**Background**

Packaging lines for light goods pick products from one belt and set them, turned the right way, into trays on another. Our line builders need a four-axis delta picker robot that hangs from the machine frame inside the machine's own guard. The hall is indoors, and the robot is wiped down with damp cloths above wrapped food.

We are a machine builder with our own metalworking shop. There is no money for tooling that serves only this robot, and two fitters build every unit.

**Goals**

- Working circle of 1200 mm, with 200 mm of height over the whole circle and 350 mm in the middle.
- Payload 15 kg; the tool flange also withstands 300 N straight down for short times.
- 9 m/s across the middle of the circle.
- 100 m/s² with a 1 kg load, anywhere in the circle.
- Repeatability within 0.2 mm.
- The tool turns endlessly, at 500 rpm, with up to 14 N m at peak.
- After a collision, an operator can put the robot back to work without new parts.
- Wearing parts in the arms can be changed on the line with hand tools.

**Constraints**

- 150 robots a year.
- Manufacturing cost of at most 15,000 euros, without the control cabinet.
- Mass of at most 65 kg, so that the frame and the lifting gear can be shared with other machines.
- The frame offers three M16 bolts on a 355 mm circle, which reach 32 to 43 mm below its face.
- Grippers fit a flange to ISO 9409-1-31.5-4-M5.
- Supply is 400 V three-phase through drives in the machine's cabinet, with 24 V for auxiliaries.
- No moving joint over the product may need oil or grease in service.
- When power is cut, arms and load stay up.

# The design

**What the brief asks of the joints**

Three cases size the robot: 15 kg held at the rim, 1 kg thrown at 100 m/s², and the tool turned at the rim, where everything is tilted most.

**1. Arm lengths from the working circle**

The shoulders sit 230 mm from the centre and the platform's balls 50 mm from it. The upper arm is 380 mm and the lower arm 900 mm.

- At the far, low edge, a shoulder and its platform ball are 780 mm apart sideways and 850 mm in height, so 1154 mm. Arm and rod together reach 1281 mm. A 300 mm arm would leave under 50 mm before the leg is straight.
- A rod leans sideways by asin(600/900) = 42°. With 800 mm rods it would be 49°, and the joints would be harder to keep seated.

**2. Shoulder drive: 32:1**

All motors stay on the base. Each shoulder has a 3.1 N m, 6000 rpm servo motor and a two-stage planetary gearbox.

- Speed: 6000/32 rpm is 19.6 rad/s. With the arm level its lever on the rod is 316 mm, so it drives the rod lengthways at 6.2 m/s. The rod's slope of 0.62 turns that into 10 m/s at the platform. At 40:1 it would be 8 m/s, too slow.
- Torque: 3.1 × 32 × 0.94 = 93 N m continuous. I estimate 75 N m for 15 kg at the rim. A 25:1 gearbox would give 73 N m.
- Peak is 300 N m; the fast 1 kg pick asks an estimated 290.

The gearbox's own output bearings carry the arm, whose centreline is only 29 mm from the hub's face. An outboard bearing would add a second bracket and an alignment job, against the cost aim.

**3. Base: flat plate and bolted brackets**

A cast base needs a pattern, and welded brackets would pull the plate out of flat. So the base is a 12 mm laser-cut plate of 304 stainless. Three pads milled in one plane take the brackets, gussets and frame nuts.

The brackets are milled from 20 mm 6061-T6, at about a third of the weight of steel ones. Two gussets brace each. The sixteen gearbox screws pass through the bracket into a stainless ring, so no thread is cut in aluminium there.

The plate hangs on the heads of three frame nuts. Each M16 bolt clamps nut, plate and boss to the frame, and a notch in the bracket keeps the nut from turning.

**4. Upper arm: welded stainless tube**

A 6061 tube would lose its temper beside the welds. A bonded carbon tube is lighter but brings in a process that the shop lacks. I take 50 mm tube of 304.

- The hub's weld lies 150 mm from the axis. At 300 N m it carries 300 × 230/380 = 182 N m. The section there, 50 outside and 42 inside, has a modulus of 6160 mm³: 30 MPa, or a range of 59 MPa in reversal. The root is bored out and the outside ground flush, so no notch is left.
- From 30 mm beyond the weld the wall is 2.5 mm.
- Seven M6 titanium screws hold the hub. At 7.9 kN each, friction of 0.4 and a mean radius of 23.5 mm they hold 520 N m. That friction needs a diamond-coated shim; bare steel at 0.16 would hold 210 N m and slip.

**5. Elbows and wrists: dry cups held by springs**

Closed rod ends can't let go in a collision, so something bends or breaks. Here twelve 18 mm balls run dry in acetal cups, and springs across each pair of rods hold them on. A blow pulls a cup off its ball, and it can be set back.

Two springs at each end pull 220 N each. At 42° of lean the seating force is 440 × cos 42° = 327 N. The rim asks for it: at 100 m/s² a cup there carries an estimated 740 N, and the springs' own pull along the leaning rod adds 440 × sin 42° = 294 N. It stays seated while friction is under 327/1034 = 0.32; with springs of 110 N it could lift from 0.18.

The price is that the cups wear faster and are harder to fit; how long they last is still to be tested. The springs also bend each rod, as they pull 35 mm from the ball: 440 × 0.035 = 15.4 N m, or 69 MPa in its tube.

**6. Tool rotation: a telescope from the base**

A motor on the platform would add 3 kg to about 1 kg and need a flexing cable. So the fourth motor stands on the plate and drives the tool through two universal joints and a telescope.

- A 10:1 single stage gives 600 rpm; 14:1 would give 430. Current limits hold the output to 9 N m continuous and 14 peak.
- The joints lie 730 mm apart in the middle pose. The shaft must shorten to 621 mm and stretch to √(600² + 846²) = 1037 mm. The stroke is 120 mm in and 314 mm out.
- One 20 mm tube slides between two 16 mm tubes, which carry torque without splines. All are hard-anodised and run in dry polymer films.
- The forks are 6061-T6. I estimate 72 MPa in their eyes at peak torque on the rim, and 155 MPa if a fault closes the brake at speed. Yield is 240 MPa.

**7. Platform**

It is milled from 12 mm 304 and pocketed to save weight. The tool flange turns in a sealed double-row bearing, 25 × 37 × 10, greased for life.

**Making, at 150 a year**

- Laser-cut: base plate, gussets, thread rings and bearing retainer. The seats on plate and gussets are milled afterwards.
- Milled: brackets, yokes, platform, joint crosses and telescope blocks.
- Turned: bosses, frame nuts, socket heads, cups, rollers, cones and sleeves. Ball pins and joint pins are turned, hardened and ground.
- Turned and milled: arm hubs, forks and tool flange.
- Sawn from tube: arms, rods and telescope tubes.
- Welded: arms and rods. Hub seats, ball threads and cup seats are finished after welding, so distortion is cut away.
- Bought: motors, gearboxes, bearings, seals, springs, bushes, films, shims and fasteners.

**Cables**

No robot cable flexes. Each motor has two angled M23 sockets, one for power and brake, one for encoder and temperature. Two earth leads bond the fourth motor and gearbox to the plate. A gripper's hose can be tied to the platform's 5 mm holes; a gripper that turns endlessly needs a rotary feed of its own.

**Assembly and service**

1. Put frame nuts and bosses on the plate, then the brackets with their gussets.
2. Fit gearboxes with seals and thread rings, then the motors.
3. Press the indexing bolt into each hub on the bench, so that no pressing force reaches the gearbox bearings. Fit balls and shim, then screw on the arm.
4. Build platform and telescope together and clamp them on the fourth gearbox's shaft.
5. Hook the springs on each pair of rods while slack. Seat one rod, then draw the other over its balls with the screw spreader, one end at a time.
6. Set the arms level with a 6 mm gauge pin and reference the axes.

A worn cup is pushed out from behind.

**Check against the brief**

- Circle and height: met. 225 mm over 1200 mm, from a 621 to an 846 mm joint distance, with at most 44° of the universal joints' 45° of tilt; about 430 mm in the middle, the telescope's whole stroke.
- Payload 15 kg: met by calculation for holding a load centred under the flange, 75 of 93 N m at the rim; how fast it may be moved is to be tested.
- 300 N down: met for short times. It is 2.04 times the payload's weight, so at most 153 N m of the 300 peak.
- 9 m/s across the middle: met with the arms level or lower, 10 m/s or more; missed higher up, where it falls to about 7.7 m/s at a joint distance of 621 mm. There it takes 25:1 gearboxes (7.7 × 32/25 = 9.9 m/s) and larger motors that still reach 6000 rpm, with more cost and mass; or does the buyer need 9 m/s only with the arms level or lower?
- 100 m/s² with 1 kg: to be tested. By calculation the cups stay seated at the rim: at a friction of 0.3 the springs hold one up to 440 × cos 42°/0.3 − 440 × sin 42° = 796 N, 7% over the estimated 740. Above a friction of 0.32 a cup may still lift. The drive's margin is narrow too, an estimated 290 of 300 N m. Both loads have to be worked out over the whole circle before release, and the gearbox's maker must confirm that its teeth and output bearings bear them.
- Repeatability: to be tested. With the arms level, play in all three shoulders can add up to 4/3 × 10/19.6 = 0.68 m per radian sideways at the platform, so 0.2 mm is about 1 arcmin there. The main gearboxes' backlash isn't specified yet, and has to be chosen to suit.
- Tool rotation: endless and 600 rpm, met. 14 N m is the figure before losses; to be tested at the tool. Less than 14 N m arrives there, so at the first trial the peak current limit is raised until the tool gets its 14. Each tenth more adds 7 MPa to the 72 in the forks' eyes.
- Collision recovery: to be tested; springs of 220 N let go later than weaker ones, so what rods, forks and telescope must bear until then has to be calculated first.
- Wearing parts: to be tested. Hand tools should do, but two springs at 337 N each resist as a rod end passes its ball. A slip can crush fingers, so each robot comes with a screw spreader: two saddles between the rods, beside the springs, and a screw that drives them apart and holds the rod end off its ball. No cup is fitted or changed without it.
- Mass: met, 56 kg as specified; the sum of the pieces may reach 59 kg. Stops and any larger motors have the other 6 kg to share, which must be checked before they are chosen.
- Frame bolts, tool flange and supply: met. The frame nuts sit on the 355 mm circle, their thread ends 12 + 11.5 + 8 = 31.5 mm below the frame's face, and the brackets' notches let a bolt in 43 mm. The flange has four M5 threads on 31.5 mm around a 20 mm bore. The motors are for 400 V, their brakes for 24 V.
- No oil or grease: met at the cups, rollers, bushes and films, which run dry, and at the sealed tool bearing; to be confirmed for the bought gearboxes.
- Damp cloths: not shown yet. The parts that we make are stainless steel, aluminium or plastic; for motors and gearboxes, the protection against water and rust has to be settled with their makers.
- Power cut: every motor has a holding brake; holding 15 kg is to be tested.
- Cost: not costed; prices of bought parts, shop hours and the two fitters' time must be added up against the 15,000 euros before release. The laser-cut base, standard gearboxes that carry the arms, and the absence of special tooling serve it.

One more weak spot: the shoulders have no hard stops. The controller must keep the three together inside the telescope's stroke and the joints' 45° of tilt. Each shoulder needs buffered stops as well, to catch an arm that runs past its range. A pin on the bracket's rim won't do: it would meet the arm only 60 mm from the axis, where the peak torque alone presses with 300/0.06 = 5000 N, and there is no room for a buffer that stops an arm at 19.6 rad/s. The energy to be absorbed, the way that the arm runs on, and what gearbox and bracket can bear have to be worked out first. Even then, stops don't shield a fitter within an arm's swing: the guard's switches must cut the drives and close the brakes before anyone is inside.

**Arms without stops**

The model that follows has neither the shoulder stops, nor the screw spreader, nor the faster gearboxes with their motors yet. Stops and spreader hold up its release; the gearboxes await the buyer's answer.

design.py (build123d, millimetres) builds the pieces and their assembly, and ends with product, the parts list, where each made piece names the folder of its shop programs. Its other words: bodies: what moves as one, the first standing still; joins: how the copies of a body hold; joints: a tree, each at 0 in the pose drawn; stops: copies that meet at the end of a range; loops: pins that close a linkage; couples: gears, screws, belts and cables; springs: their two ends; cables: drawn only; order: each copy with the way it comes from, and how far; show: about six seconds of the product at work; stands: false if it is held, hung or bolted down; mounted: what a wall, door or bench holds; carries: the load of its use; yearly: how many are made in a year; spec: the ratings, loads, sizes and flows of such a product; drives: what moves each axis; tools: tool points with their payload. Part 1 of 3:

FILE: design.py
"""Four-axis delta picker: 1200 mm working circle, 15 kg payload, open version that hangs from a machine frame."""
import math

from build123d import *


# ---- Linkage. In a leg, x is radial and y runs along the shoulder axis toward its motor.
LEGS = (60, 180, 300)
SHOULDER_R = 230
ARM_LENGTH, BALL_DROP = 380, 30  # the elbow balls lie below the arm tube's axis
BALL_HALF = 56  # half the distance between the balls of a pair
ROD_LENGTH, PLATFORM_R = 900, 50
ARM_UP, ARM_DOWN, SIDE_SWING = 55, 90, 42  # what the working circle and height ask of the joints
PLATFORM_Z = 20  # the plane of the platform's balls; the tool flange's face lies 5 below the swinging socket heads
ELBOW_R = SHOULDER_R + ARM_LENGTH
ELBOW_Z = PLATFORM_Z + math.sqrt(ROD_LENGTH**2 - (ELBOW_R - PLATFORM_R) ** 2)
SHOULDER_Z = ELBOW_Z + BALL_DROP
SIDES = (1, -1)

# ---- Screws and fits
PITCH = {3: 0.5, 4: 0.7, 5: 0.8, 6: 1, 8: 1.25, 16: 2}
CLEARANCE = {3: 3.4, 4: 4.5, 5: 5.5, 6: 6.6, 8: 9}
CAP_HEAD = {5: (8.5, 4), 6: (10, 5)}  # ISO 4762: head, key
BUTTON_HEAD = {3: (5.7, 1.65, 2), 4: (7.6, 2.2, 2.5), 5: (9.5, 2.75, 3), 6: (10.5, 3.3, 4)}  # ISO 7380: head, height, key
SUNK_KEY, SUNK_HEAD = {3: 2, 6: 4, 8: 5}, 2.24  # ISO 10642: key, head in diameters
WASHER = {4: (4.3, 9, 0.8), 5: (5.3, 10, 1), 6: (6.4, 12, 1.6)}  # ISO 7089
LOCK_WASHER = (5.6, 8.8, 1.6)  # DIN 7980 M5
EARTH_LOCK_WASHER = (4.6, 7, 1.2)  # DIN 7980 M4
SEALING_WASHER = (5.7, 9, 1)  # bonded seal M5
DRILL_POINT, LEAD_IN, PLAY, PRESS = 140, 0.5, 0.04, 0.06
SLIP, TIGHT = 0.02, 0.03  # how far a pin's hole is reamed over or under
DOWEL_D, DOWEL_L, DIAMOND_LAND, DIAMOND_L = 6, 14, 2, 6.5
SMALL_LEAD_IN, KEY_CORNER = 0.3, 0.5

# ---- Base plate
PLATE_T, AXIS_DROP = 12, 76
PAD_DEPTH, PAD_MARGIN, PAD_ROUND = 0.5, 3, 5.5  # brackets, gussets and frame nuts sit on three milled pads in one plane
PLATE_Z = SHOULDER_Z + AXIS_DROP - PAD_DEPTH
PLATE_TOP = PLATE_Z + PLATE_T
LOBE_R, LOBE_FROM, LOBE_TO, LOBE_CUT = 310, 35, 165, 75
LOBE_ROUND, NOTCH_ROUND = 50, 4
NOTCH_R = (LOBE_TO + LOBE_FROM / 2) / math.sin(math.radians(120))
RECESS_D, RECESS_DEPTH = 84, 2
SPARE_HOLE, SPARE_M = (124, 101), 6
PLATE_DOWEL_DEPTH = 6.8  # the two blind holes trap the pin
EARTH_POINTS = (((-96, 139), -66), ((53, 64), 190))  # each stud, and the way that its lead leaves
EARTH_M = 4
BOSS_CIRCLE, BOSS_ANGLE = 355, 15
BOSS_D, BOSS_H, BOSS_EDGE = 34, 12, 1.5
FRAME_M, NUT_D, NUT_HOLE, NUT_SHORT = 16, 24, 24.3, 0.5  # the frame bolt draws the nut's head, the plate and the boss against the frame
NUT_HEAD_D, NUT_FLATS, NUT_HEAD_T = 38, 27, 8
NUT_GRIP = 0.04  # it only keeps the boss on until the robot is hung
NUT_L = PLATE_T - PAD_DEPTH + BOSS_H - NUT_SHORT

# ---- Gearbox bracket and gussets; x is measured from the shoulder axis
BRACKET_Y, BRACKET_T = 56, 20
BRACKET_MID = BRACKET_Y - BRACKET_T / 2
BRACKET_R, BRACKET_INNER = 76, -128
BRACKET_HEEL, BRACKET_HEEL_R = (-30, 2), 74
BRACKET_SCREWS, BRACKET_M = (-113, 62), 8
BRACKET_SCREW_L, BRACKET_THREAD, BRACKET_DOWELS, BRACKET_DOWEL_DEPTH = 30, 21, (-30, 35), DOWEL_L - DIAMOND_L
NUT_NOTCH_W, NUT_NOTCH_DEPTH, NUT_NOTCH_ROUND = 27.5, 20, 8.5  # it keeps the frame nut from turning, and lets the bolt go in 43
ZERO_X, ZERO_DEPTH = 68, 5  # a 6 mm gauge pin through the bracket into the hub holds the arm level for homing
GUSSET_T, GUSSET_L, GUSSET_H, GUSSET_TOE, GUSSET_FOOT, GUSSET_ROUND = 12, 75, 54, 14, 30, 8
GUSSETS = ((-92, -1), (-79, 1))  # place, and the side of the bracket
GUSSET_M, GUSSET_TOP_SCREW = 6, 50
GUSSET_SIDE_SCREWS, GUSSET_THREAD = (14, 40), 15
RING_D, RING_BORE, RING_T, RING_EDGE = 122, 92, 6, 1
QUAD_CORD, QUAD_SEAT_D, QUAD_SEAT_DEPTH = 2.62, 96.8, 2.1

# ---- Main gearbox: two planetary stages, output flange ISO 9409-1-50-7-M6; z runs from its mounting face to the motor
MAIN_RATIO, LAST_STAGE = 32, 4  # 6000 rpm gives the platform 10 m/s
GEAR_PILOT_D, GEAR_PILOT_L = 90, 23
GEAR_FLANGE_D, GEAR_FLANGE_T, GEAR_CIRCLE, GEAR_SCREWS, GEAR_M, GEAR_SCREW_L = 118, 18, 109, 16, 5, 45
GEAR_BODY_D, GEAR_STEP, GEAR_NECK_D, GEAR_LENGTH = 88, 42, 80, 98
GEAR_SEAMS, SEAM = (56, 64), 0.6
OUTPUT_D, OUTPUT_L, OUTPUT_CIRCLE, OUTPUT_BORE, OUTPUT_M, OUTPUT_THREAD = 63, 27, 50, 31.5, 6, 13
OUTPUT_HOLES = range(45, 360, 45)
GEAR_BEARING, GEAR_BEARING_Z, GEAR_SEAL_T = (63, 80, 11), (-15, 0), 6
RING_GEAR_D, STAGE_Z, STAGE_T = 72, (15, 41), 18
ADAPTER_L, ADAPTER_CORNER = 30, 3
ADAPTER_ROOM, ADAPTER_THREAD = 48, 14
COLLAR_D, COLLAR_L, COLLAR_BACK, COLLAR_SCREW, COLLAR_SEAT, COLLAR_M = 40, 14, 7, 12, 5, 5  # clamp hub
PLUG_D, PLUG_L = 10, 5

# ---- Fourth gearbox: one planetary stage, 14 mm shaft with a DIN 6885 key and a DIN 332 centre thread
FOURTH_RATIO, FOURTH_CLOCK = 10, 110
FOURTH_D, FOURTH_LENGTH = 70, 74
ADAPTER_SCREW_M, ADAPTER_SCREW_DOWN = 3, 3
FOURTH_PILOT_D, FOURTH_PILOT_L, FOURTH_CIRCLE, FOURTH_M = 40, 3, 52, 5
FOURTH_SHAFT_D, FOURTH_SHAFT_L, FOURTH_SHOULDER, FOURTH_SHAFT_M, FOURTH_SHAFT_THREAD = 14, 35, -5, 5, 12.5
KEY_W, KEY_L, KEY_Z, KEYWAY_TO = 5, 25, -20, 9.3
FOURTH_BEARING, FOURTH_BEARING_Z, FOURTH_RING_D, FOURTH_STAGE_Z, FOURTH_STAGE_T = (17, 35, 8), (0, 11), 54, 23, 14
O_RING_CORD, O_RING_SEAT_D, O_RING_SEAT_DEPTH = 1.5, 44, 1.2
FOURTH_Z = PLATE_TOP - RECESS_DEPTH

# ---- Servo motors: 70 mm flange, 60 mm pilot, 82 mm bolt circle; z runs from the flange to the rear
MOTOR_W, MOTOR_FLAT, MOTOR_FLANGE_T, MOTOR_PILOT_D, MOTOR_PILOT_L = 70, 36, 9, 60, 2.5
MOTOR_HOLES, MOTOR_M, MOTOR_RELIEF = 58, 5, 5.5
MAIN_MOTOR, FOURTH_MOTOR = (254, 14, 30), (213, 11, 23)  # length, shaft, shaft length
COVER_L, COVER_SCREWS, EARTH_Z = 44, (56, 36), 15
CONNECTOR_X, CONNECTOR_Y, CONNECTOR_Z, CONNECTOR_D, CONNECTOR_L, CONNECTOR_PAD = -60, 16, -23, 26, 40, 5  # M23
STATOR_D, STATOR_BORE, STATOR_FROM, STATOR_BACK, END_WINDING = 62, 37, 34, 112, 12
FRONT_BEARING, FRONT_BEARING_Z, FRONT_SHIELD = (15, 35, 11), 4, 20
REAR_BEARING, REAR_BEARING_Z, REAR_SHIELD = (12, 28, 8), -90, (-92, -80)  # from the rear face
BRAKE_D, BRAKE_L, ENCODER_D, ENCODER_L, ENCODER_SHAFT, BOARD_T = 48, 34, 36, 34, 8, 1.6
LEAD_X, LEAD_HOLE = -21, 6
TERMINAL_D, TERMINAL_T, TERMINAL_NECK, TERMINAL_BARREL, TERMINAL_SLEEVE = 8.5, 0.8, 7.8, (4, 4.8), (4.9, 10.5)

# ---- Upper arm
ARM_D, ARM_FROM, ARM_END_ROUND = 50, 30, 4
ARM_WALL, ARM_SPIGOT, ARM_BORE, ARM_FLOOR, WELD_GAP = 2.5, 6, 40, 38, 0.1
ARM_SEAM, SEAM_BORE, SEAM_IN, SEAM_RUN_OUT, SEAM_OUT = 150, 42, 10, 0.6, 30  # the hub's ring weld is ground flush and its root bored out; its stress range is 41 MPa in fast picks and 59 at peak torque
SEAM_LIP_D, SEAM_LIP_L = 41.5, 1.5  # a lip on the tube centres it in the hub for welding, and is bored away with the root
CLOCK_PIN_D, CLOCK_PIN_L, CLOCK_PIN_AT, CLOCK_NOTCH_W, CLOCK_NOTCH_L = 3, 6, 2.5, 3.05, 4.5  # a pin clocks the yoke; its weld, which sees under 10 MPa, fills the notch
VENT_D, VENT_X = 3, 50  # drawn open, but welded shut when the arm has cooled
HUB_T, HUB_ROOT, HUB_FLANK, HUB_BLEND, HUB_REACH, HUB_TAPER = 17, 3, 15, 20, 90, 15  # flank and taper in degrees
HUB_SPIGOT, HUB_BORE, ARM_SCREW_L = 4, 20, 25
SHIM_D, SHIM_BORE, SHIM_T = 62, 32, 0.2  # friction shim for the ISO 9409-1-50 flange
HUB_Y = BRACKET_Y - OUTPUT_L - SHIM_T
INDEX_L, INDEX_IN_HUB = 16, 9  # the indexing bolt is pressed into the hub on the bench, with an anvil under the hub's outer face
INDEX_DEPTH, INDEX_PLAY = 8, 0.01  # the gearbox's pin hole is 6 H7 to ISO 9409-1, and the h6 bolt slides into it by hand
YOKE_T, YOKE_ARM, YOKE_BLEND, YOKE_ARCH, YOKE_ARCH_HALF, YOKE_EDGE = 12, 12, 7, 8, 27, 1
YOKE_FLOOR = 3
ARM_TUBE_L = ARM_LENGTH - YOKE_T / 2 - ARM_SEAM

# ---- Ball joints and lower arms; the ball's centre is the origin
BALL_D, BALL_NECK, BALL_COLLAR, BALL_STAND, BALL_TOP = 18, 8, 11, 14, 8
BALL_CONE, NECK_BLEND, BALL_M, BALL_STUD, BALL_TIP, BALL_THREAD = (9.7, 12.5), 1.6, 8, 11, 0.9, 13  # 10 N m on the stud keeps the collar shut with 6.5 kN
BALL_RELIEF, RELIEF_ROUND, BALL_KEY, BALL_KEY_DEPTH, BALL_DRILL_DEPTH = (6.2, 2.5), 0.5, 5, 5, 8
PIN_SEAT = BALL_HALF - BALL_STAND
INSERT_D, INSERT_FROM, INSERT_TO = 20.5, -1, 7.5
SOCKET_PLAY, INSERT_GRIP, BARB, BARB_PLAY, BARB_GROOVE_Z, BARB_GROOVE_W, BARB_GROOVE_D = 0.06, 0.02, 0.3, 0.1, 0.5, 2, 21.3
HEAD_D, HEAD_T, HEAD_LIP_D, ROD_OFFSET = 25, 10, 18, 4
HEAD_WAIST, HEAD_WAIST_Z, HEAD_NECK_Z, HEAD_END = 13, 12.5, 17.5, 42
HEAD_SPIGOT, HEAD_HOLLOW, HEAD_HOLLOW_DEPTH = 3, 12, 4  # a vent leads from the hollow into the pivots' hole, so the rod is open while it is welded
ROD_D, ROD_WALL = 20, 0.8
ROD_TUBE_L = ROD_LENGTH - 2 * HEAD_END
PIVOT_Z, PIVOT_X, PIVOT_SPOT, PIVOT_M = 35, 6, 10, 4
ROLLER_D, ROLLER_L, ROLLER_ROOT, ROLLER_GROOVE, ROLLER_GROOVE_Z = 9, 7.8, 7, 2.7, 5.6
AXLE_D, AXLE_L, AXLE_HEAD, AXLE_KEY, AXLE_THREAD = 5, 8, (9, 2.5), 3, 5
SPRING_D, SPRING_WIRE, SPRING_COILS, SPRING_PITCH, SPRING_FROM = 13, 2.5, 22, 3, 20  # the coils are drawn as rings
HOOK_MOUTH = 9  # from a hook's end to the coils: the roller's groove passes the one, and its rim the other

# ---- Platform and tool flange ISO 9409-1-31.5-4-M5; z = 0 is the plane of the balls
PLATFORM_T, PLATFORM_BAR, PLATFORM_EDGE = 12, 12, 1.5
PANEL_R, PANEL_W, PANEL_L, PANEL_ROUND, PANEL_TOP, PANEL_WEB = 38, 20, 46, 4.5, 2, 2.5
PANEL_HOLE, PANEL_PITCH, PANEL_ROWS = 6, 8, ((-4, 4), (4, 5))  # each row's place and its holes
CORNER_POCKET_R, CORNER_POCKET_D, CORNER_POCKET_DEPTH = 41, 27, 10
WINDOW_R, WINDOW_SIZE, WINDOW_ROUND = 33, 8, 2.6
HOSE_HOLE, HOSE_HOLE_D = (39, 35), 5
TOOL_BEARING, TOOL_RACE_D, PLATFORM_LIP_D = (25, 37, 10), 30, 33.5
RETAINER_D, RETAINER_BORE, RETAINER_T, RETAINER_CIRCLE, RETAINER_M = 52, 34, 2, 44, 3
FLANGE_D, FLANGE_T, FLANGE_Z, FLANGE_SHOULDER_D = 40, 13, -PLATFORM_Z, 29
FLANGE_CIRCLE, FLANGE_M, FLANGE_THREAD, FLANGE_BORE, FLANGE_BORE_DEPTH, FLANGE_PIN, FLANGE_PIN_DEPTH = 31.5, 5, 8, 20, 12, 5, 7
GAUGE_R, GAUGE_D, GAUGE_DEPTH = 51.5, 4, 6  # a two-pin gauge here and in the flange's dowel hole sets the rotation's zero
BEARING_GRIP, RING_PROUD, JOURNAL_SHORT = 0.01, 0.3, 0.5  # retainer and foot fork clamp a ring that is 0.12 narrow, too
BEARING_TOP = PLATFORM_T / 2 + RING_PROUD
TOOL_BEARING_Z = BEARING_TOP - TOOL_BEARING[2]

# ---- Universal joints; the cross's centre is the origin and a fork's body lies below it
FORK_D, FORK_GAP, EAR_W, EAR_ROOT, FORK_FLOOR, GAP_ROUND = 36, 24, 18, 10, 19.5, 1  # aluminium: at the rim an eye sees 46 MPa at rated torque and 72 at peak
FOOT_T, FOOT_BOSS_T, FOOT_PILOT_D, FOOT_PILOT_L = 6.5, 2.5, 10, 3.5
FOOT_CIRCLE, FOOT_M, FOOT_SCREW_L, FOOT_THREAD = 17, 3, 12, 7
FOOT_PIN, FOOT_PIN_R, FOOT_PIN_L, FOOT_PIN_DEPTH = 4, 9, 8, 4.5
DRIVE_FORK_L, SLIT_W = 33, 1.5  # a slit clamp hub on the keyed shaft
CLAMP_M, CLAMP_SCREW_L, CLAMP_R, CLAMP_SEAT, CLAMP_SEAT_W, CLAMP_DOWN = 5, 16, 12.5, 5, 9, 17  # the key reaches the screw under the plate
TUBE_FORK_L, TUBE_FORK_FLOOR, TUBE_PIN_D, TUBE_PIN_L, TUBE_PINS = 31, 3, 6, 35, ((9, 0), (19, 90))  # each pin's distance from the tube's end, and its angle
BUSH_D, BUSH_L, BUSH_FLANGE_D, BUSH_FLANGE_T = 10, 6, 15, 1
CROSS_END_PLAY = 0.15  # between the bushes' flanges
CROSS_W, CROSS_T, CROSS_CORNER = FORK_GAP - 2 * BUSH_FLANGE_T - CROSS_END_PLAY, 12, 3
CROSS_PIN_D, CROSS_GRIP = 8, 0.02  # the journals are pressed into the cross at their full diameter
CROSS_SEAT, CROSS_SEAT_W = 3, 9  # two short pins seat on the through pin's flats, and lock it
CROSS_PIN_L = FORK_D / 2 - CROSS_SEAT
CROSS_M, CROSS_SCREW_L, CROSS_DRIFT = 4, 30, 5.5  # one screw ties the three pins together; a drift passes the through pin's hole
CROSS_KEY, CROSS_KEY_DEPTH, CROSS_DRILL_DEPTH = 4, 3.5, 5  # a key holds the through pin's flats square as it is pressed in
JOINT_TILT = 45  # what the edge of the working circle asks
UPPER_CROSS_Z = FOURTH_Z + FOURTH_SHOULDER - DRIVE_FORK_L - FORK_FLOOR
LOWER_CROSS_Z = PLATFORM_Z + BEARING_TOP + FOOT_T + FORK_FLOOR

# ---- Telescope
TELESCOPE_CLOCK, TUBE_PITCH = 60, 28
UPPER_TUBE, LOWER_TUBE = (20, 2, 535), (16, 2, 525)  # diameter, wall, length
TUBE_UNDER = 0.08  # the tubes are ground this much under size, to h6; hard-anodised, they run in the films with 0.05 to 0.1 of play
BLOCK_R, BLOCK_BLEND, RIB, RIB_T, BLOCK_FLOOR = (10.5, 12.5), 10, 1.5, 3, 4  # outer and middle boss
GUIDE_H, SLIDER_H, FOOT_BLOCK_H, FOOT_BLOCK_HOLE = 44, 32, 23, (14, 12)
FILM_T, FILM_SHORT, FILM_SLIT, FILM_BEAD, FILM_GROOVE = 1, 1, 2, (0.4, 1.5), (0.6, 1.6)  # bead and groove: depth and width
FILM_FLOAT = 0.2  # one small film floats this far each way along the row, which takes up the pitch errors
SLEEVE_LAND, SLEEVE_SLIT, CONE_PROUD, CONE_SLOPE = 1, 1, 2, 1 / 8
SLEEVE_L, CONE_FROM = {UPPER_TUBE: 14, LOWER_TUBE: 8}, {UPPER_TUBE: 4, LOWER_TUBE: 2}  # a small sleeve lies wholly in its tube's slit end, and spreads it against the block
CONE_M = {UPPER_TUBE: 6, LOWER_TUBE: 5}
SEAT_REAM, SEAT_DEPTH = 0.2, 17  # the tube ends are reamed for the sleeves
TUBE_SLIT_L = 10  # the lower tubes open at their ends and grip the blocks' bores; the slits lie on the neutral axis, and end 9 inside the foot block
SLIDE_PIN_D, SLIDE_PIN_L, SLIDE_PIN_Z = 4, 24, 21.5  # above the tube's end; it carries the torque and keeps both joints in phase
FOOT_BLOCK_Z = LOWER_CROSS_Z + FORK_FLOOR + FOOT_T
GUIDE_Z = FOOT_BLOCK_Z + 2 * BLOCK_FLOOR + LOWER_TUBE[2] - GUIDE_H
UPPER_TUBE_Z = UPPER_CROSS_Z - FORK_FLOOR - TUBE_FORK_FLOOR - UPPER_TUBE[2]
SLIDER_Z = UPPER_TUBE_Z - BLOCK_FLOOR
STROKE_IN, STROKE_OUT = SLIDER_Z - FOOT_BLOCK_Z - FOOT_BLOCK_H, GUIDE_Z - SLIDER_Z - SLIDER_H

UP, DOWN = (Align.CENTER, Align.CENTER, Align.MIN), (Align.CENTER, Align.CENTER, Align.MAX)
CUT = Mode.SUBTRACT
FLIP = Rot(180, 0, 0)


# ================================================================ Shared features
def turned(x, y, angle):
    c, s = math.cos(math.radians(angle)), math.sin(math.radians(angle))
    return x * c - y * s, x * s + y * c


def circle_of(diameter, angles):
    return [turned(diameter / 2, 0, a) for a in angles]


def in_legs(points):
    return [turned(x, y, leg) for leg in LEGS for x, y in points]


def facing(origin, way):
    """A place whose z points along way."""
    return Plane(origin, z_dir=way).location


def spun(points):
    """A solid of revolution about z from its half section (r, z)."""
    with BuildPart(mode=Mode.PRIVATE) as solid:
        with BuildSketch(Plane.XZ) as section:
            Polygon(*points, align=None)
        revolve(section.sketch, Axis.Z)
    return solid.part


def ring(bore, outer, z0, z1):
    return spun([(bore / 2, z0), (outer / 2, z0), (outer / 2, z1), (bore / 2, z1)])


def corners_at(sketch, x):
    return [v for v in sketch.vertices() if abs(v.X - x) < 1e-6]


def point_length(d):
    return d / 2 / math.tan(math.radians(DRILL_POINT / 2))


def tap_drill(m):
    return round(m - PITCH[m] + 0.01, 1)


def drilled(d, depth):
    """A blind hole below z = 0 with the drill's point."""
    return spun([(0, 0), (d / 2, 0), (d / 2, -depth), (0, -depth - point_length(d))])


def tapped(m, depth):
    """A blind thread below z = 0, drilled three pitches deeper."""
    core, floor = tap_drill(m), depth + 3 * PITCH[m]
    return spun([(0, 0), (m / 2, 0), (m / 2, -depth), (core / 2, -depth), (core / 2, -floor), (0, -floor - point_length(core))])


def countersunk(m, depth):
    head, hole = SUNK_HEAD * m / 2, CLEARANCE[m] / 2
    return spun([(0, 0), (head, 0), (hole, hole - head), (hole, -depth), (0, -depth)])


def thread(d, start, end, male=False):
    return {"male": male, "d": d, "pitch": PITCH[d], "from": list(start), "to": list(end)}


BOSS_IN_LEG = turned(BOSS_CIRCLE / 2, 0, BOSS_ANGLE)
BOSS_AT = in_legs([BOSS_IN_LEG])
BRACKET_SCREWS_AT = in_legs([(SHOULDER_R + x, BRACKET_MID) for x in BRACKET_SCREWS])
BRACKET_DOWELS_AT = in_legs([(SHOULDER_R + x, BRACKET_MID) for x in BRACKET_DOWELS])
GUSSET_SCREWS_AT = in_legs([(SHOULDER_R + x, BRACKET_MID + side * (BRACKET_T / 2 + GUSSET_TOP_SCREW)) for x, side in GUSSETS])
GEAR_SCREWS_AT = circle_of(GEAR_CIRCLE, [(k + 0.5) * 360 / GEAR_SCREWS for k in range(GEAR_SCREWS)])
GUSSET_HOLES_AT = [(x, AXIS_DROP - down) for x, _ in GUSSETS for down in GUSSET_SIDE_SCREWS]
OUTPUT_HOLES_AT = circle_of(OUTPUT_CIRCLE, OUTPUT_HOLES)
MOTOR_HOLES_AT = [(x * MOTOR_HOLES / 2, y * MOTOR_HOLES / 2) for x in SIDES for y in SIDES]
FOURTH_HOLES = range(45, 360, 90)
FOURTH_SCREWS_AT = circle_of(FOURTH_CIRCLE, [FOURTH_CLOCK + a for a in FOURTH_HOLES])
FOOT_SCREWS_AT, FOOT_PIN_AT = circle_of(FOOT_CIRCLE, range(30, 360, 60)), (FOOT_PIN_R, 0)
FOOT_ON_FLANGE, FOOT_ON_BLOCK = 90, 180  # where each foot's pin lies; the block's fork has its ears along the row of tubes, so that prying pushes and pulls them
CORNERS = [leg + 60 for leg in LEGS]
RETAINER_SCREWS_AT = circle_of(RETAINER_CIRCLE, CORNERS)
FLANGE_HOLES_AT = circle_of(FLANGE_CIRCLE, range(45, 360, 90))
GAUGE_AT = turned(GAUGE_R, 0, TELESCOPE_CLOCK)
PANEL_HOLES_AT = in_legs([(PANEL_R + dx, (k - (n - 1) / 2) * PANEL_PITCH) for dx, n in PANEL_ROWS for k in range(n)])
OUTER_TUBES_AT = [(side * TUBE_PITCH, 0) for side in SIDES]


# ================================================================ Base
def plate_outline():
    with BuildSketch(mode=Mode.PRIVATE) as outline:
        Polygon(*in_legs([(NOTCH_R, LOBE_FROM), (LOBE_R, LOBE_FROM), (LOBE_R, LOBE_TO - LOBE_CUT), (LOBE_R - LOBE_CUT, LOBE_TO)]), align=None)
        for corners, radius in (([(LOBE_R, LOBE_TO - LOBE_CUT), (LOBE_R - LOBE_CUT, LOBE_TO)], LOBE_ROUND), ([(NOTCH_R, LOBE_FROM), (LOBE_R, LOBE_FROM)], NOTCH_ROUND)):
            fillet([outline.vertices().sort_by_distance((x, y, 0))[0] for x, y in in_legs(corners)], radius)
    return outline.sketch


def pad_outline():
    """One leg's pad, in the leg's coordinates."""
    start, end, reach = SHOULDER_R + BRACKET_INNER - PAD_MARGIN, LOBE_R + PAD_ROUND, BRACKET_T / 2 + GUSSET_L + PAD_MARGIN
    with BuildSketch(mode=Mode.PRIVATE) as pad:
        with Locations(((start + end) / 2, BRACKET_MID)):
            RectangleRounded(end - start, BRACKET_T + 2 * PAD_MARGIN, PAD_ROUND)
        with Locations(*[(SHOULDER_R + x, BRACKET_MID + side * reach / 2) for x, side in GUSSETS]):
            RectangleRounded(GUSSET_T + 2 * PAD_MARGIN, reach, PAD_ROUND)
        with Locations(BOSS_IN_LEG):
            Circle(NUT_HEAD_D / 2 + PAD_MARGIN)
    return pad.sketch


def make_base_plate():
    with BuildPart() as plate:
        extrude(plate_outline(), PLATE_T)
        for leg in LEGS:
            extrude(Rot(0, 0, leg) * pad_outline(), PAD_DEPTH, mode=CUT)
        Hole(FOURTH_PILOT_D / 2)
        add(ring(0, RECESS_D, PLATE_T - RECESS_DEPTH, PLATE_T), mode=CUT)
        add(ring(0, O_RING_SEAT_D, PLATE_T - RECESS_DEPTH - O_RING_SEAT_DEPTH, PLATE_T), mode=CUT)
        for points, d in ((FOURTH_SCREWS_AT, CLEARANCE[FOURTH_M]), (BOSS_AT, NUT_HOLE), (in_legs([SPARE_HOLE]), SPARE_M), ([at for at, _ in EARTH_POINTS], EARTH_M)):
            with Locations(*points):
                Hole(d / 2)
        for points, m in ((BRACKET_SCREWS_AT, BRACKET_M), (GUSSET_SCREWS_AT, GUSSET_M)):
            with Locations(*[(x, y, PLATE_T) for x, y in points]):
                add(countersunk(m, PLATE_T), mode=CUT)
        with Locations(*[Pos(x, y, PAD_DEPTH) * FLIP for x, y in BRACKET_DOWELS_AT]):
            add(drilled(DOWEL_D + SLIP, PLATE_DOWEL_DEPTH), mode=CUT)
    return plate.part


def make_mounting_boss():
    r, bore = BOSS_D / 2, NUT_D / 2
    with BuildPart() as boss:
        add(spun([(bore, BOSS_H), (r - BOSS_EDGE, BOSS_H), (r, BOSS_H - BOSS_EDGE), (r, 0), (bore + LEAD_IN, 0), (bore, LEAD_IN)]))
    return boss.part


def nut_head():
    with BuildSketch(mode=Mode.PRIVATE) as head:
        Circle(NUT_HEAD_D / 2)
        Rectangle(NUT_FLATS, 2 * NUT_HEAD_D, mode=Mode.INTERSECT)
    return head.sketch


def make_frame_nut():
    """Its head carries the plate at z = 0; its sleeve stands up through the plate into the boss."""
    r = (NUT_D + NUT_GRIP) / 2
    with BuildPart() as nut:
        extrude(nut_head(), -NUT_HEAD_T)
        add(spun([(0, 0), (r, 0), (r, NUT_L - LEAD_IN), (r - LEAD_IN, NUT_L), (0, NUT_L)]))
        Hole(FRAME_M / 2)
    return nut.part


def bracket_outline():
    """A round seat for the gearbox, a heel toward the middle of the robot, and tangents up to the plate."""
    heel, corner = Vector(*BRACKET_HEEL), Vector(BRACKET_INNER, AXIS_DROP)
    under = math.degrees(math.atan2(heel.Y, heel.X) + math.acos((BRACKET_R - BRACKET_HEEL_R) / heel.length))
    inner = math.degrees(math.atan2((corner - heel).Y, (corner - heel).X) + math.acos(BRACKET_HEEL_R / (corner - heel).length))
    a, b, c = Vector(*turned(BRACKET_R, 0, under)), heel + Vector(*turned(BRACKET_HEEL_R, 0, under)), heel + Vector(*turned(BRACKET_HEEL_R, 0, inner))
    with BuildSketch(mode=Mode.PRIVATE) as outline:
        with BuildLine():
            Polyline(c, corner, (BRACKET_R, AXIS_DROP), (BRACKET_R, 0))
            RadiusArc((BRACKET_R, 0), a, BRACKET_R)
            Line(a, b)
            RadiusArc(b, c, BRACKET_HEEL_R)
        make_face()
        with Locations((BOSS_IN_LEG[0] - SHOULDER_R, AXIS_DROP)):
            RectangleRounded(NUT_NOTCH_W, 2 * NUT_NOTCH_DEPTH, NUT_NOTCH_ROUND, mode=CUT)
    return outline.sketch


def make_gearbox_bracket():
    """z = 0 is the face that the gearbox bears on; y points up to the plate."""
    bore = GEAR_PILOT_D / 2
    with BuildPart() as bracket:
        extrude(bracket_outline(), BRACKET_T, dir=(0, 0, 1))
        add(spun([(0, 0), (QUAD_SEAT_D / 2, 0), (QUAD_SEAT_D / 2, QUAD_SEAT_DEPTH), (bore + LEAD_IN, QUAD_SEAT_DEPTH), (bore, QUAD_SEAT_DEPTH + LEAD_IN), (bore, BRACKET_T), (0, BRACKET_T)]), mode=CUT)
        for points, m in ((GEAR_SCREWS_AT, GEAR_M), (GUSSET_HOLES_AT, GUSSET_M)):
            with Locations(*points):
                Hole(CLEARANCE[m] / 2)
        with Locations((ZERO_X, 0)):
            Hole((DOWEL_D + SLIP) / 2)
        for places, hole in ((BRACKET_SCREWS, tapped(BRACKET_M, BRACKET_THREAD)), (BRACKET_DOWELS, drilled(DOWEL_D - TIGHT, BRACKET_DOWEL_DEPTH))):
            with Locations(*[facing((x, AXIS_DROP, BRACKET_T / 2), (0, 1, 0)) for x in places]):
                add(hole, mode=CUT)
    return bracket.part


def gusset_outline():
    with BuildSketch(mode=Mode.PRIVATE) as outline:
        Polygon((0, 0), (0, -GUSSET_H), (GUSSET_FOOT, -GUSSET_H), (GUSSET_L, -GUSSET_TOE), (GUSSET_L, 0), align=None)
        fillet([v for v in outline.vertices() if v.X > 1 and v.Y < -1], GUSSET_ROUND)
    return outline.sketch


def make_gusset():
    """x = 0 lies on the bracket and y = 0 on the plate."""
    with BuildPart() as gusset:
        extrude(gusset_outline(), GUSSET_T / 2, both=True)
        with Locations(facing((GUSSET_TOP_SCREW, 0, 0), (0, 1, 0)), *[facing((0, -down, 0), (-1, 0, 0)) for down in GUSSET_SIDE_SCREWS]):
            add(tapped(GUSSET_M, GUSSET_THREAD), mode=CUT)
    return gusset.part


def make_thread_ring():
    with BuildPart() as thread_ring:
        add(ring(RING_BORE, RING_D, 0, RING_T))
        chamfer(thread_ring.edges().group_by(Axis.Z)[-1], RING_EDGE)
        with Locations(*GEAR_SCREWS_AT):
            Hole(GEAR_M / 2)
    return thread_ring.part


# ================================================================ Upper arm
ARM_PLUG_D = ARM_D - 2 * ARM_WALL - WELD_GAP


def hub_outline(end=ARM_SEAM):
    """The round seat on the gearbox flange, with flanks that blend into the arm's width."""
    half, (x0, y0) = ARM_D / 2, turned(OUTPUT_D / 2, 0, 90 - HUB_FLANK)
    x1 = x0 + (y0 - half) / math.tan(math.radians(HUB_FLANK))
    with BuildSketch(mode=Mode.PRIVATE) as outline:
        with BuildLine():
            ThreePointArc((x0, y0), (-OUTPUT_D / 2, 0), (x0, -y0))
            Polyline((x0, -y0), (x1, -half), (end, -half), (end, half), (x1, half), (x0, y0))
        make_face()
        fillet(corners_at(outline, x1), HUB_BLEND)
    return outline.sketch


def taper_r(x):
    """The radius about the tube's axis of the cone in which the hub's web runs out."""
    return ARM_D / 2 + (HUB_REACH - x) * math.tan(math.radians(HUB_TAPER))


def make_arm_hub():
    """Flange and arm root in one piece; z = 0 bears on the gearbox flange's shim, and the arm runs along x."""
    spigot, half = (OUTPUT_BORE - PLAY) / 2, ARM_D / 2
    along = Plane((0, 0, HUB_Y), x_dir=(0, 0, -1), z_dir=(1, 0, 0)).location
    with BuildPart() as hub:
        with BuildSketch(Plane.YZ.offset(ARM_FROM)):
            with BuildLine():
                crown = ThreePointArc((half, HUB_Y), (0, HUB_Y + half), (-half, HUB_Y))
                Polyline(crown @ 1, (-half, 0), (half, 0), crown @ 0)
            make_face()
        extrude(amount=HUB_REACH - ARM_FROM)
        fillet(hub.edges().group_by(Axis.X)[0].sort_by(Axis.Z)[1:], ARM_END_ROUND)
        Box(2 * HUB_REACH, 2 * OUTPUT_D, HUB_T, align=UP)
        fillet([e for e in hub.edges().filter_by_position(Axis.Z, HUB_T, HUB_T) if ARM_FROM - 1 < e.center().X < HUB_REACH - 1 and abs(e.center().Y) < half + 1], HUB_ROOT)
        extrude(hub_outline(), HUB_Y + ARM_D, dir=(0, 0, 1), mode=Mode.INTERSECT)
        with Locations(along):
            add(spun([(taper_r(0), 0), (half, HUB_REACH), (taper_r(0), HUB_REACH)]), mode=CUT)
            add(ring(0, ARM_D, HUB_REACH, ARM_SEAM))
            add(ring(0, ARM_BORE, ARM_FLOOR, ARM_SEAM), mode=CUT)
            add(spun([(0, ARM_SEAM), (SEAM_BORE / 2, ARM_SEAM), (SEAM_BORE / 2, ARM_SEAM - SEAM_IN), (ARM_BORE / 2, ARM_SEAM - SEAM_IN - SEAM_RUN_OUT), (0, ARM_SEAM - SEAM_IN - SEAM_RUN_OUT)]), mode=CUT)
        add(spun([(0, 0), (spigot, 0), (spigot, LEAD_IN - HUB_SPIGOT), (spigot - LEAD_IN, -HUB_SPIGOT), (0, -HUB_SPIGOT)]))
        Hole(HUB_BORE / 2)
        with Locations(*OUTPUT_HOLES_AT):
            Hole(CLEARANCE[OUTPUT_M] / 2)
        with Locations(Pos(OUTPUT_CIRCLE / 2, 0) * FLIP):
            CounterSinkHole((DOWEL_D - TIGHT) / 2, (DOWEL_D - TIGHT) / 2 + SMALL_LEAD_IN, counter_sink_angle=90)
        with Locations(Pos(ZERO_X, 0) * FLIP):
            add(drilled(DOWEL_D + SLIP, ZERO_DEPTH), mode=CUT)
        with Locations((VENT_X, 0)):
            Cylinder(VENT_D / 2, HUB_Y, align=UP, mode=CUT)
    return hub.part


def tube(d, wall, length):
    with BuildPart() as piece:
        with BuildSketch():
            Circle(d / 2)
            Circle(d / 2 - wall, mode=CUT)
        extrude(amount=length)
    return piece.part


def make_arm_tube():
    """Thick at the hub's weld, which is z = 0, and bored thin from there to the elbow."""
    with BuildPart() as piece:
        add(tube(ARM_D, ARM_WALL, ARM_TUBE_L))
        add(ring(SEAM_BORE, ARM_D, 0, SEAM_OUT))
        with BuildSketch(Plane.YZ):
            with Locations((0, ARM_TUBE_L)):
                SlotOverall(2 * CLOCK_NOTCH_L, CLOCK_NOTCH_W, rotation=90)
        extrude(amount=ARM_D, mode=CUT)
    return piece.part


def yoke_outline(seat=PIN_SEAT):
    top, under = YOKE_ARM / 2 - BALL_DROP, -YOKE_ARM / 2 - BALL_DROP
    centre = (math.sqrt((ARM_D / 2 + YOKE_BLEND) ** 2 - (top + YOKE_BLEND) ** 2), top + YOKE_BLEND)
    meet = tuple(v * ARM_D / 2 / (ARM_D / 2 + YOKE_BLEND) for v in centre)
    with BuildSketch(mode=Mode.PRIVATE) as outline:
        with BuildLine():
            ThreePointArc(meet, (0, ARM_D / 2), (-meet[0], meet[1]))
            ThreePointArc((YOKE_ARCH_HALF, under), (0, under + YOKE_ARCH), (-YOKE_ARCH_HALF, under))
            for side in SIDES:
                RadiusArc((side * meet[0], meet[1]), (side * centre[0], top), -side * YOKE_BLEND)
                Polyline((side * centre[0], top), (side * seat, top), (side * seat, under), (side * YOKE_ARCH_HALF, under))
        make_face()
    return outline.sketch


def make_elbow_yoke():
    """Closes the tube and carries both balls; z runs outward along the tube, from the plane of the balls."""
    plug, seat, end = ARM_PLUG_D / 2, -YOKE_T / 2, -YOKE_T / 2 - ARM_SPIGOT
    with BuildPart() as yoke:
        extrude(yoke_outline(), YOKE_T / 2, both=True)
        chamfer(yoke.edges().group_by(Axis.Z)[-1], YOKE_EDGE)
        add(spun([(0, seat), (plug, seat), (plug, end + LEAD_IN), (plug - LEAD_IN, end), (0, end)]))
        add(ring(0, ARM_BORE, end, YOKE_T / 2 - YOKE_FLOOR), mode=CUT)
        with Locations(facing((0, 0, seat - CLOCK_PIN_AT), (1, 0, 0))):
            Cylinder((CLOCK_PIN_D - TIGHT) / 2, ARM_D, align=UP, mode=CUT)
        with Locations(*[facing((side * PIN_SEAT, -BALL_DROP, 0), (side, 0, 0)) for side in SIDES]):
            add(tapped(BALL_M, BALL_THREAD), mode=CUT)
    return yoke.part


# ================================================================ Ball joints and lower arms
BALL_FLAT_R = math.sqrt((BALL_D / 2) ** 2 - BALL_TOP**2)
BALL_NECK_Z = -math.sqrt((BALL_D / 2) ** 2 - (BALL_NECK / 2) ** 2)


def ball_pin_section():
    relief, relief_l = BALL_RELIEF
    end = -BALL_STAND - BALL_STUD
    with BuildSketch() as section:
        with BuildLine():
            ThreePointArc((BALL_FLAT_R, BALL_TOP), (BALL_D / 2, 0), (BALL_NECK / 2, BALL_NECK_Z))
            Polyline((BALL_NECK / 2, BALL_NECK_Z), (BALL_NECK / 2, -BALL_CONE[0]), (BALL_COLLAR / 2, -BALL_CONE[1]), (BALL_COLLAR / 2, -BALL_STAND), (relief / 2, -BALL_STAND),
                     (relief / 2, -BALL_STAND - relief_l), (BALL_M / 2, -BALL_STAND - relief_l), (BALL_M / 2, end + BALL_TIP), (BALL_M / 2 - BALL_TIP, end), (0, end), (0, BALL_TOP), (BALL_FLAT_R, BALL_TOP))
        make_face()
        fillet([v for v in corners_at(section, BALL_NECK / 2) if v.Y > -BALL_STAND], NECK_BLEND)
        fillet(corners_at(section, relief / 2), RELIEF_ROUND)
    return section.sketch


def key_socket(key):
    with BuildSketch(mode=Mode.PRIVATE) as socket:
        RegularPolygon(key / 2 + PLAY, 6, major_radius=False)
        fillet(socket.vertices(), KEY_CORNER)
    return socket.sketch


def make_ball_pin():
    with BuildPart() as pin:
        revolve(Plane.XZ * ball_pin_section(), Axis.Z)
        with Locations((0, 0, BALL_TOP)):
            add(drilled(BALL_KEY, BALL_DRILL_DEPTH), mode=CUT)
        extrude(Pos(0, 0, BALL_TOP) * key_socket(BALL_KEY), BALL_KEY_DEPTH, dir=(0, 0, -1), mode=CUT)
    return pin.part


SOCKET_R, INSERT_R = (BALL_D + SOCKET_PLAY) / 2, (INSERT_D + INSERT_GRIP) / 2
SOCKET_OPENING = math.sqrt(SOCKET_R**2 - INSERT_TO**2)
BARB_SECTION = [(INSERT_R + dr, BARB_GROOVE_Z + dz) for dr, dz in ((0, BARB_PLAY), (BARB, BARB_GROOVE_W / 2), (0, BARB_GROOVE_W - BARB_PLAY))]


def make_socket_insert():
    """The plastic cup that runs dry on the ball. Its mouth is straight, so only the springs hold it there; its bead is ramped both ways, so a worn one is pushed out."""
    outer = INSERT_R
    with BuildPart() as insert:
        with BuildSketch(Plane.XZ):
            with BuildLine():
                cup = RadiusArc((SOCKET_R, 0), (SOCKET_OPENING, INSERT_TO), -SOCKET_R)
                Polyline(cup @ 1, (outer - LEAD_IN, INSERT_TO), (outer, INSERT_TO - LEAD_IN), *reversed(BARB_SECTION), (outer, INSERT_FROM), (SOCKET_R + SMALL_LEAD_IN, INSERT_FROM),
                         (SOCKET_R, INSERT_FROM + SMALL_LEAD_IN), cup @ 0)
            make_face()
        revolve(axis=Axis.Z)
    return insert.part


HEAD_WAIST_FROM = math.sqrt((HEAD_D / 2) ** 2 - (HEAD_WAIST / 2) ** 2)
HEAD_SPIGOT_D = ROD_D - 2 * ROD_WALL - WELD_GAP


def socket_head_section():
    end, spigot = HEAD_END + HEAD_SPIGOT, HEAD_SPIGOT_D / 2
    with BuildSketch() as section:
        with BuildLine():
            ThreePointArc((0, -HEAD_D / 2), (HEAD_D / 2, 0), (HEAD_WAIST / 2, HEAD_WAIST_FROM))
            Polyline((HEAD_WAIST / 2, HEAD_WAIST_FROM), (HEAD_WAIST / 2, HEAD_WAIST_Z), (ROD_D / 2, HEAD_NECK_Z), (ROD_D / 2, HEAD_END), (spigot, HEAD_END), (spigot, end - LEAD_IN),
                     (spigot - LEAD_IN, end), (0, end), (0, -HEAD_D / 2))
        make_face()
        fillet(corners_at(section, HEAD_WAIST / 2), NECK_BLEND)
    return section.sketch


def make_socket_head():
    """z is the tube's axis; the ball's centre lies at y = -ROD_OFFSET, and the ring opens toward -y."""
    end, seat = HEAD_END + HEAD_SPIGOT, INSERT_D / 2
    with BuildPart() as head:
        revolve(Plane.XZ * socket_head_section(), Axis.Z)
        with Locations((0, 0, end)):
            add(drilled(HEAD_HOLLOW, HEAD_HOLLOW_DEPTH), mode=CUT)
        with Locations((0, -ROD_OFFSET, end)):
            add(drilled(VENT_D, end - PIVOT_Z), mode=CUT)
        with Locations(*[(0, side * (HEAD_T + HEAD_D) / 2, HEAD_WAIST_Z) for side in SIDES]):  # the ring's two faces
            Box(2 * HEAD_D, HEAD_D, 2 * HEAD_D, align=DOWN, mode=CUT)
        with Locations(facing((0, -ROD_OFFSET, 0), (0, 1, 0))):
            add(spun([(0, INSERT_FROM), (seat + SMALL_LEAD_IN, INSERT_FROM), (seat, INSERT_FROM + SMALL_LEAD_IN), (seat, INSERT_TO), (0, INSERT_TO)]), mode=CUT)
            add(ring(0, BARB_GROOVE_D, BARB_GROOVE_Z, BARB_GROOVE_Z + BARB_GROOVE_W), mode=CUT)
            Hole(HEAD_LIP_D / 2, HEAD_D)
        with Locations(*[facing((side * PIVOT_X, -ROD_OFFSET, PIVOT_Z), (side, 0, 0)) for side in SIDES]):
            Cylinder(PIVOT_SPOT / 2, ROD_D / 2, align=UP, mode=CUT)
            Cylinder(PIVOT_M / 2, PIVOT_X, align=DOWN, mode=CUT)
    return head.part


def make_rod_tube():
    return tube(ROD_D, ROD_WALL, ROD_TUBE_L)


ROLLER_BORE = AXLE_D + 0.1


def make_spring_roller():
    with BuildPart() as roller:
        add(ring(ROLLER_BORE, ROLLER_D, 0, ROLLER_L))
        with Locations((0, 0, ROLLER_GROOVE_Z)):
            Torus((ROLLER_ROOT + ROLLER_GROOVE) / 2, ROLLER_GROOVE / 2, mode=CUT)
    return roller.part


def make_spring():
    """As fitted, between rollers at z = 0 and z = 2 BALL_HALF, with a short and a long hook."""
    wire, mean, hook = SPRING_WIRE / 2, (SPRING_D - SPRING_WIRE) / 2, (ROLLER_ROOT + SPRING_WIRE) / 2
    end, span = SPRING_FROM + SPRING_COILS * SPRING_PITCH, 2 * BALL_HALF
    with BuildPart() as spring:
        crests = [(mean + wire * (1, 1, 0.2)[k % 3], SPRING_FROM + SPRING_PITCH * (k // 3 + (0.25, 0.75, 1)[k % 3])) for k in range(3 * SPRING_COILS)]
        add(spun([(mean - wire, SPRING_FROM), (mean, SPRING_FROM), *crests, (mean - wire, end)]))
        for root, eye, way in ((SPRING_FROM + SPRING_WIRE, 0, -1), (end - SPRING_WIRE, span, 1)):
            with BuildLine(Plane.YZ) as path:
                Line((hook, root), (hook, eye))
                ThreePointArc((hook, eye), (0, eye + way * hook), (-hook, eye))
                Line((-hook, eye), (-hook, root + way * (SPRING_WIRE + HOOK_MOUTH)))
            with BuildSketch(Plane((0, hook, root), z_dir=(0, 0, way))) as section:
                Circle(wire - 0.02)
            sweep(section.sketch, path.wire())
    return spring.part

# ================================================================ Platform
def platform_outline():
    inner, outer = PLATFORM_R - PLATFORM_BAR / 2, PLATFORM_R + PLATFORM_BAR / 2
    with BuildSketch(mode=Mode.PRIVATE) as outline:
        Polygon(*in_legs([(inner, -PIN_SEAT), (outer, -PIN_SEAT), (outer, PIN_SEAT), (inner, PIN_SEAT)]), align=None)
    return outline.sketch


def platform_panels():
    with BuildSketch(mode=Mode.PRIVATE) as panels:
        with PolarLocations(PANEL_R, len(LEGS), LEGS[0]):
            RectangleRounded(PANEL_W, PANEL_L, PANEL_ROUND)
    return panels.sketch


def platform_window():
    with BuildSketch(mode=Mode.PRIVATE) as window:
        with Locations((WINDOW_R, 0)):
            RegularPolygon(WINDOW_SIZE, 3)
        fillet(window.vertices(), WINDOW_ROUND)
    return window.sketch


def make_platform():
    top, seat = PLATFORM_T / 2, (TOOL_BEARING[1] - BEARING_GRIP) / 2
    with BuildPart() as platform:
        extrude(platform_outline(), top, both=True)
        chamfer(platform.edges().filter_by(lambda e: abs(e.length - 2 * PIN_SEAT) < 0.01), PLATFORM_EDGE)
        extrude(Pos(0, 0, top) * platform_panels(), -PANEL_TOP, mode=CUT)
        extrude(Pos(0, 0, -top) * platform_panels(), PLATFORM_T - PANEL_TOP - PANEL_WEB, mode=CUT)
        with Locations(*circle_of(2 * CORNER_POCKET_R, CORNERS)):
            add(ring(0, CORNER_POCKET_D, -top, CORNER_POCKET_DEPTH - top), mode=CUT)
        for corner in CORNERS:
            extrude(Rot(0, 0, corner) * platform_window(), top, both=True, mode=CUT)
        with Locations(Pos(*GAUGE_AT, -top) * FLIP):
            add(drilled(GAUGE_D + SLIP, GAUGE_DEPTH), mode=CUT)
        add(spun([(0, top), (seat + LEAD_IN, top), (seat, top - LEAD_IN), (seat, TOOL_BEARING_Z), (PLATFORM_LIP_D / 2, TOOL_BEARING_Z), (PLATFORM_LIP_D / 2, -top), (0, -top)]), mode=CUT)
        for points, d in ((PANEL_HOLES_AT, PANEL_HOLE), (in_legs([HOSE_HOLE]), HOSE_HOLE_D), (RETAINER_SCREWS_AT, RETAINER_M)):
            with Locations(*points):
                Hole(d / 2)
        with Locations(*[Rot(0, 0, leg) * facing((PLATFORM_R, side * PIN_SEAT, 0), (0, side, 0)) for leg in LEGS for side in SIDES]):
            add(tapped(BALL_M, BALL_THREAD), mode=CUT)
    return platform.part


def make_bearing_retainer():
    with BuildPart() as retainer:
        add(ring(RETAINER_BORE, RETAINER_D, 0, RETAINER_T))
        with Locations(*RETAINER_SCREWS_AT):
            Hole(CLEARANCE[RETAINER_M] / 2)
    return retainer.part


FLANGE_TOP = BEARING_TOP - JOURNAL_SHORT


def foot_seat():
    """What a foot fork sits in, below z = 0: the pilot's bore, six threads and the pin's hole."""
    bore = FOOT_PILOT_D / 2
    with BuildPart(mode=Mode.PRIVATE) as seat:
        add(spun([(0, 0), (bore + SMALL_LEAD_IN, 0), (bore, -SMALL_LEAD_IN), (bore, -FOOT_BLOCK_H), (0, -FOOT_BLOCK_H)]))
        for points, hole in ((FOOT_SCREWS_AT, tapped(FOOT_M, FOOT_THREAD)), ([FOOT_PIN_AT], drilled(FOOT_PIN - TIGHT, FOOT_PIN_DEPTH))):
            with Locations(*points):
                add(hole)
    return seat.part


def make_tool_flange():
    rim, shaft, bore, back = FLANGE_D / 2, (TOOL_BEARING[0] + BEARING_GRIP) / 2, FLANGE_BORE / 2, FLANGE_Z + FLANGE_T
    with BuildPart() as flange:
        add(spun([(0, FLANGE_Z + FLANGE_BORE_DEPTH), (bore, FLANGE_Z + FLANGE_BORE_DEPTH), (bore, FLANGE_Z + LEAD_IN), (bore + LEAD_IN, FLANGE_Z), (rim - LEAD_IN, FLANGE_Z), (rim, FLANGE_Z + LEAD_IN),
                  (rim, back), (FLANGE_SHOULDER_D / 2, back), (FLANGE_SHOULDER_D / 2, TOOL_BEARING_Z), (shaft, TOOL_BEARING_Z), (shaft, FLANGE_TOP - LEAD_IN), (shaft - LEAD_IN, FLANGE_TOP), (0, FLANGE_TOP)]))
        add(Pos(0, 0, FLANGE_TOP) * Rot(0, 0, FOOT_ON_FLANGE) * foot_seat(), mode=CUT)
        for points, hole in ((FLANGE_HOLES_AT, tapped(FLANGE_M, FLANGE_THREAD)), ([(FLANGE_CIRCLE / 2, 0)], drilled(FLANGE_PIN, FLANGE_PIN_DEPTH))):
            with Locations(*[Pos(x, y, FLANGE_Z) * FLIP for x, y in points]):
                add(hole, mode=CUT)
    return flange.part


# ================================================================ Universal joints
def fork_blank(length):
    """A round body with two ears that widen into it; the pins' axis is x."""
    with BuildPart(mode=Mode.PRIVATE) as fork:
        with BuildSketch(Plane.YZ):
            Circle(EAR_W / 2)
            Rectangle(EAR_W, FORK_FLOOR, align=(Align.CENTER, Align.MAX))
            with Locations((0, -FORK_FLOOR)):
                Rectangle(EAR_W + 2 * EAR_ROOT, EAR_ROOT, align=(Align.CENTER, Align.MIN))
            with Locations(*[(side * (EAR_W / 2 + EAR_ROOT), EAR_ROOT - FORK_FLOOR) for side in SIDES]):
                Circle(EAR_ROOT, mode=CUT)
            Circle(BUSH_D / 2, mode=CUT)
        extrude(amount=FORK_D, both=True)
        with BuildSketch(Plane.XZ), Locations((0, -FORK_FLOOR)):
            RectangleRounded(FORK_GAP, FORK_D, GAP_ROUND, align=(Align.CENTER, Align.MIN))
        extrude(amount=FORK_D, both=True, mode=CUT)
        Cylinder(FORK_D / 2, 2 * FORK_D, mode=Mode.INTERSECT)
        add(ring(0, FORK_D, -FORK_FLOOR - length, -FORK_FLOOR))
    return fork.part


def make_foot_fork():
    """Both halves of the lower joint. Six screws clamp its boss on the foot block, or on the tool bearing's inner ring."""
    boss, pilot, end = FLANGE_SHOULDER_D / 2, (FOOT_PILOT_D - PLAY) / 2, -FORK_FLOOR - FOOT_T
    with BuildPart() as fork:
        add(fork_blank(FOOT_T - FOOT_BOSS_T))
        with Locations((0, 0, end)):
            add(spun([(0, FOOT_BOSS_T), (boss, FOOT_BOSS_T), (boss, 0), (pilot, 0), (pilot, LEAD_IN - FOOT_PILOT_L), (pilot - LEAD_IN, -FOOT_PILOT_L), (0, -FOOT_PILOT_L)]))
        with Locations(*[(x, y, -FORK_FLOOR) for x, y in FOOT_SCREWS_AT]):
            add(countersunk(FOOT_M, FOOT_T), mode=CUT)
        with Locations(Pos(*FOOT_PIN_AT, end) * FLIP):
            add(drilled(FOOT_PIN + SLIP, FOOT_PIN_DEPTH), mode=CUT)
    return fork.part


DRIVE_FORK_END = -FORK_FLOOR - DRIVE_FORK_L
CLAMP_AT = (0, -CLAMP_R, DRIVE_FORK_END + CLAMP_DOWN)


def make_drive_fork():
    """Its end bears on the fourth gearbox's shoulder; it has a DIN 6885 keyway, and one screw draws its slit shut."""
    end, bore = DRIVE_FORK_END, FOURTH_SHAFT_D / 2
    with BuildPart() as fork:
        add(fork_blank(DRIVE_FORK_L))
        add(spun([(0, end), (bore + SMALL_LEAD_IN, end), (bore, end + SMALL_LEAD_IN), (bore, -FORK_FLOOR), (0, -FORK_FLOOR)]), mode=CUT)
        with Locations((0, 0, end)):
            Box(KEYWAY_TO, KEY_W, DRIVE_FORK_L, align=(Align.MIN, Align.CENTER, Align.MIN), mode=CUT)
            Box(SLIT_W, FORK_D, DRIVE_FORK_L, align=(Align.CENTER, Align.MAX, Align.MIN), mode=CUT)
        with BuildSketch(Plane.YZ.offset(CLAMP_SEAT)), Locations((-FORK_D / 2, CLAMP_AT[2])):  # the head's seat is open to the outside
            SlotCenterToCenter(FORK_D - 2 * CLAMP_R, CLAMP_SEAT_W)
        extrude(amount=FORK_D, mode=CUT)
        with Locations(facing(CLAMP_AT, (1, 0, 0))):
            add(ring(0, CLEARANCE[CLAMP_M], 0, CLAMP_SEAT), mode=CUT)
            add(ring(0, CLAMP_M, -FORK_D, 0), mode=CUT)
    return fork.part


TUBE_FORK_SEAT = -FORK_FLOOR - TUBE_FORK_FLOOR


def tube_pin_places(end):
    """Two crossed pins under a tube's end at z = end, each about its middle."""
    return [Rot(0, 0, angle) * facing((0, 0, end - down), (1, 0, 0)) for down, angle in TUBE_PINS]


def make_tube_fork():
    """Two solid pins through its whole width drive the upper telescope tube."""
    end, bore = -FORK_FLOOR - TUBE_FORK_L, socket_d(UPPER_TUBE) / 2
    with BuildPart() as fork:
        add(fork_blank(TUBE_FORK_L))
        add(spun([(0, end), (bore + LEAD_IN, end), (bore, end + LEAD_IN), (bore, TUBE_FORK_SEAT), (0, TUBE_FORK_SEAT)]), mode=CUT)
        with Locations(*tube_pin_places(TUBE_FORK_SEAT)):
            Cylinder((TUBE_PIN_D - TIGHT) / 2, 2 * FORK_D, mode=CUT)
    return fork.part


def cross_outline():
    with BuildSketch(mode=Mode.PRIVATE) as outline:
        RectangleRounded(CROSS_W, CROSS_W, CROSS_CORNER)
    return outline.sketch


def make_joint_cross():
    """Two reamed bores: the through pin's along x, and the two short pins' along y."""
    half, bore, edge = CROSS_W / 2, (CROSS_PIN_D - CROSS_GRIP) / 2, SMALL_LEAD_IN
    with BuildPart() as cross:
        extrude(cross_outline(), CROSS_T / 2, both=True)
        with Locations(*[facing((0, 0, 0), way) for way in ((1, 0, 0), (0, 1, 0))]):
            add(spun([(0, -half), (bore + edge, -half), (bore, edge - half), (bore, half - edge), (bore + edge, half), (0, half)]), mode=CUT)
    return cross.part


def journal_blank(length):
    with BuildPart(mode=Mode.PRIVATE) as pin:
        Cylinder(CROSS_PIN_D / 2, length, align=UP)
        chamfer(pin.edges().filter_by(GeomType.CIRCLE), SMALL_LEAD_IN)
    return pin.part
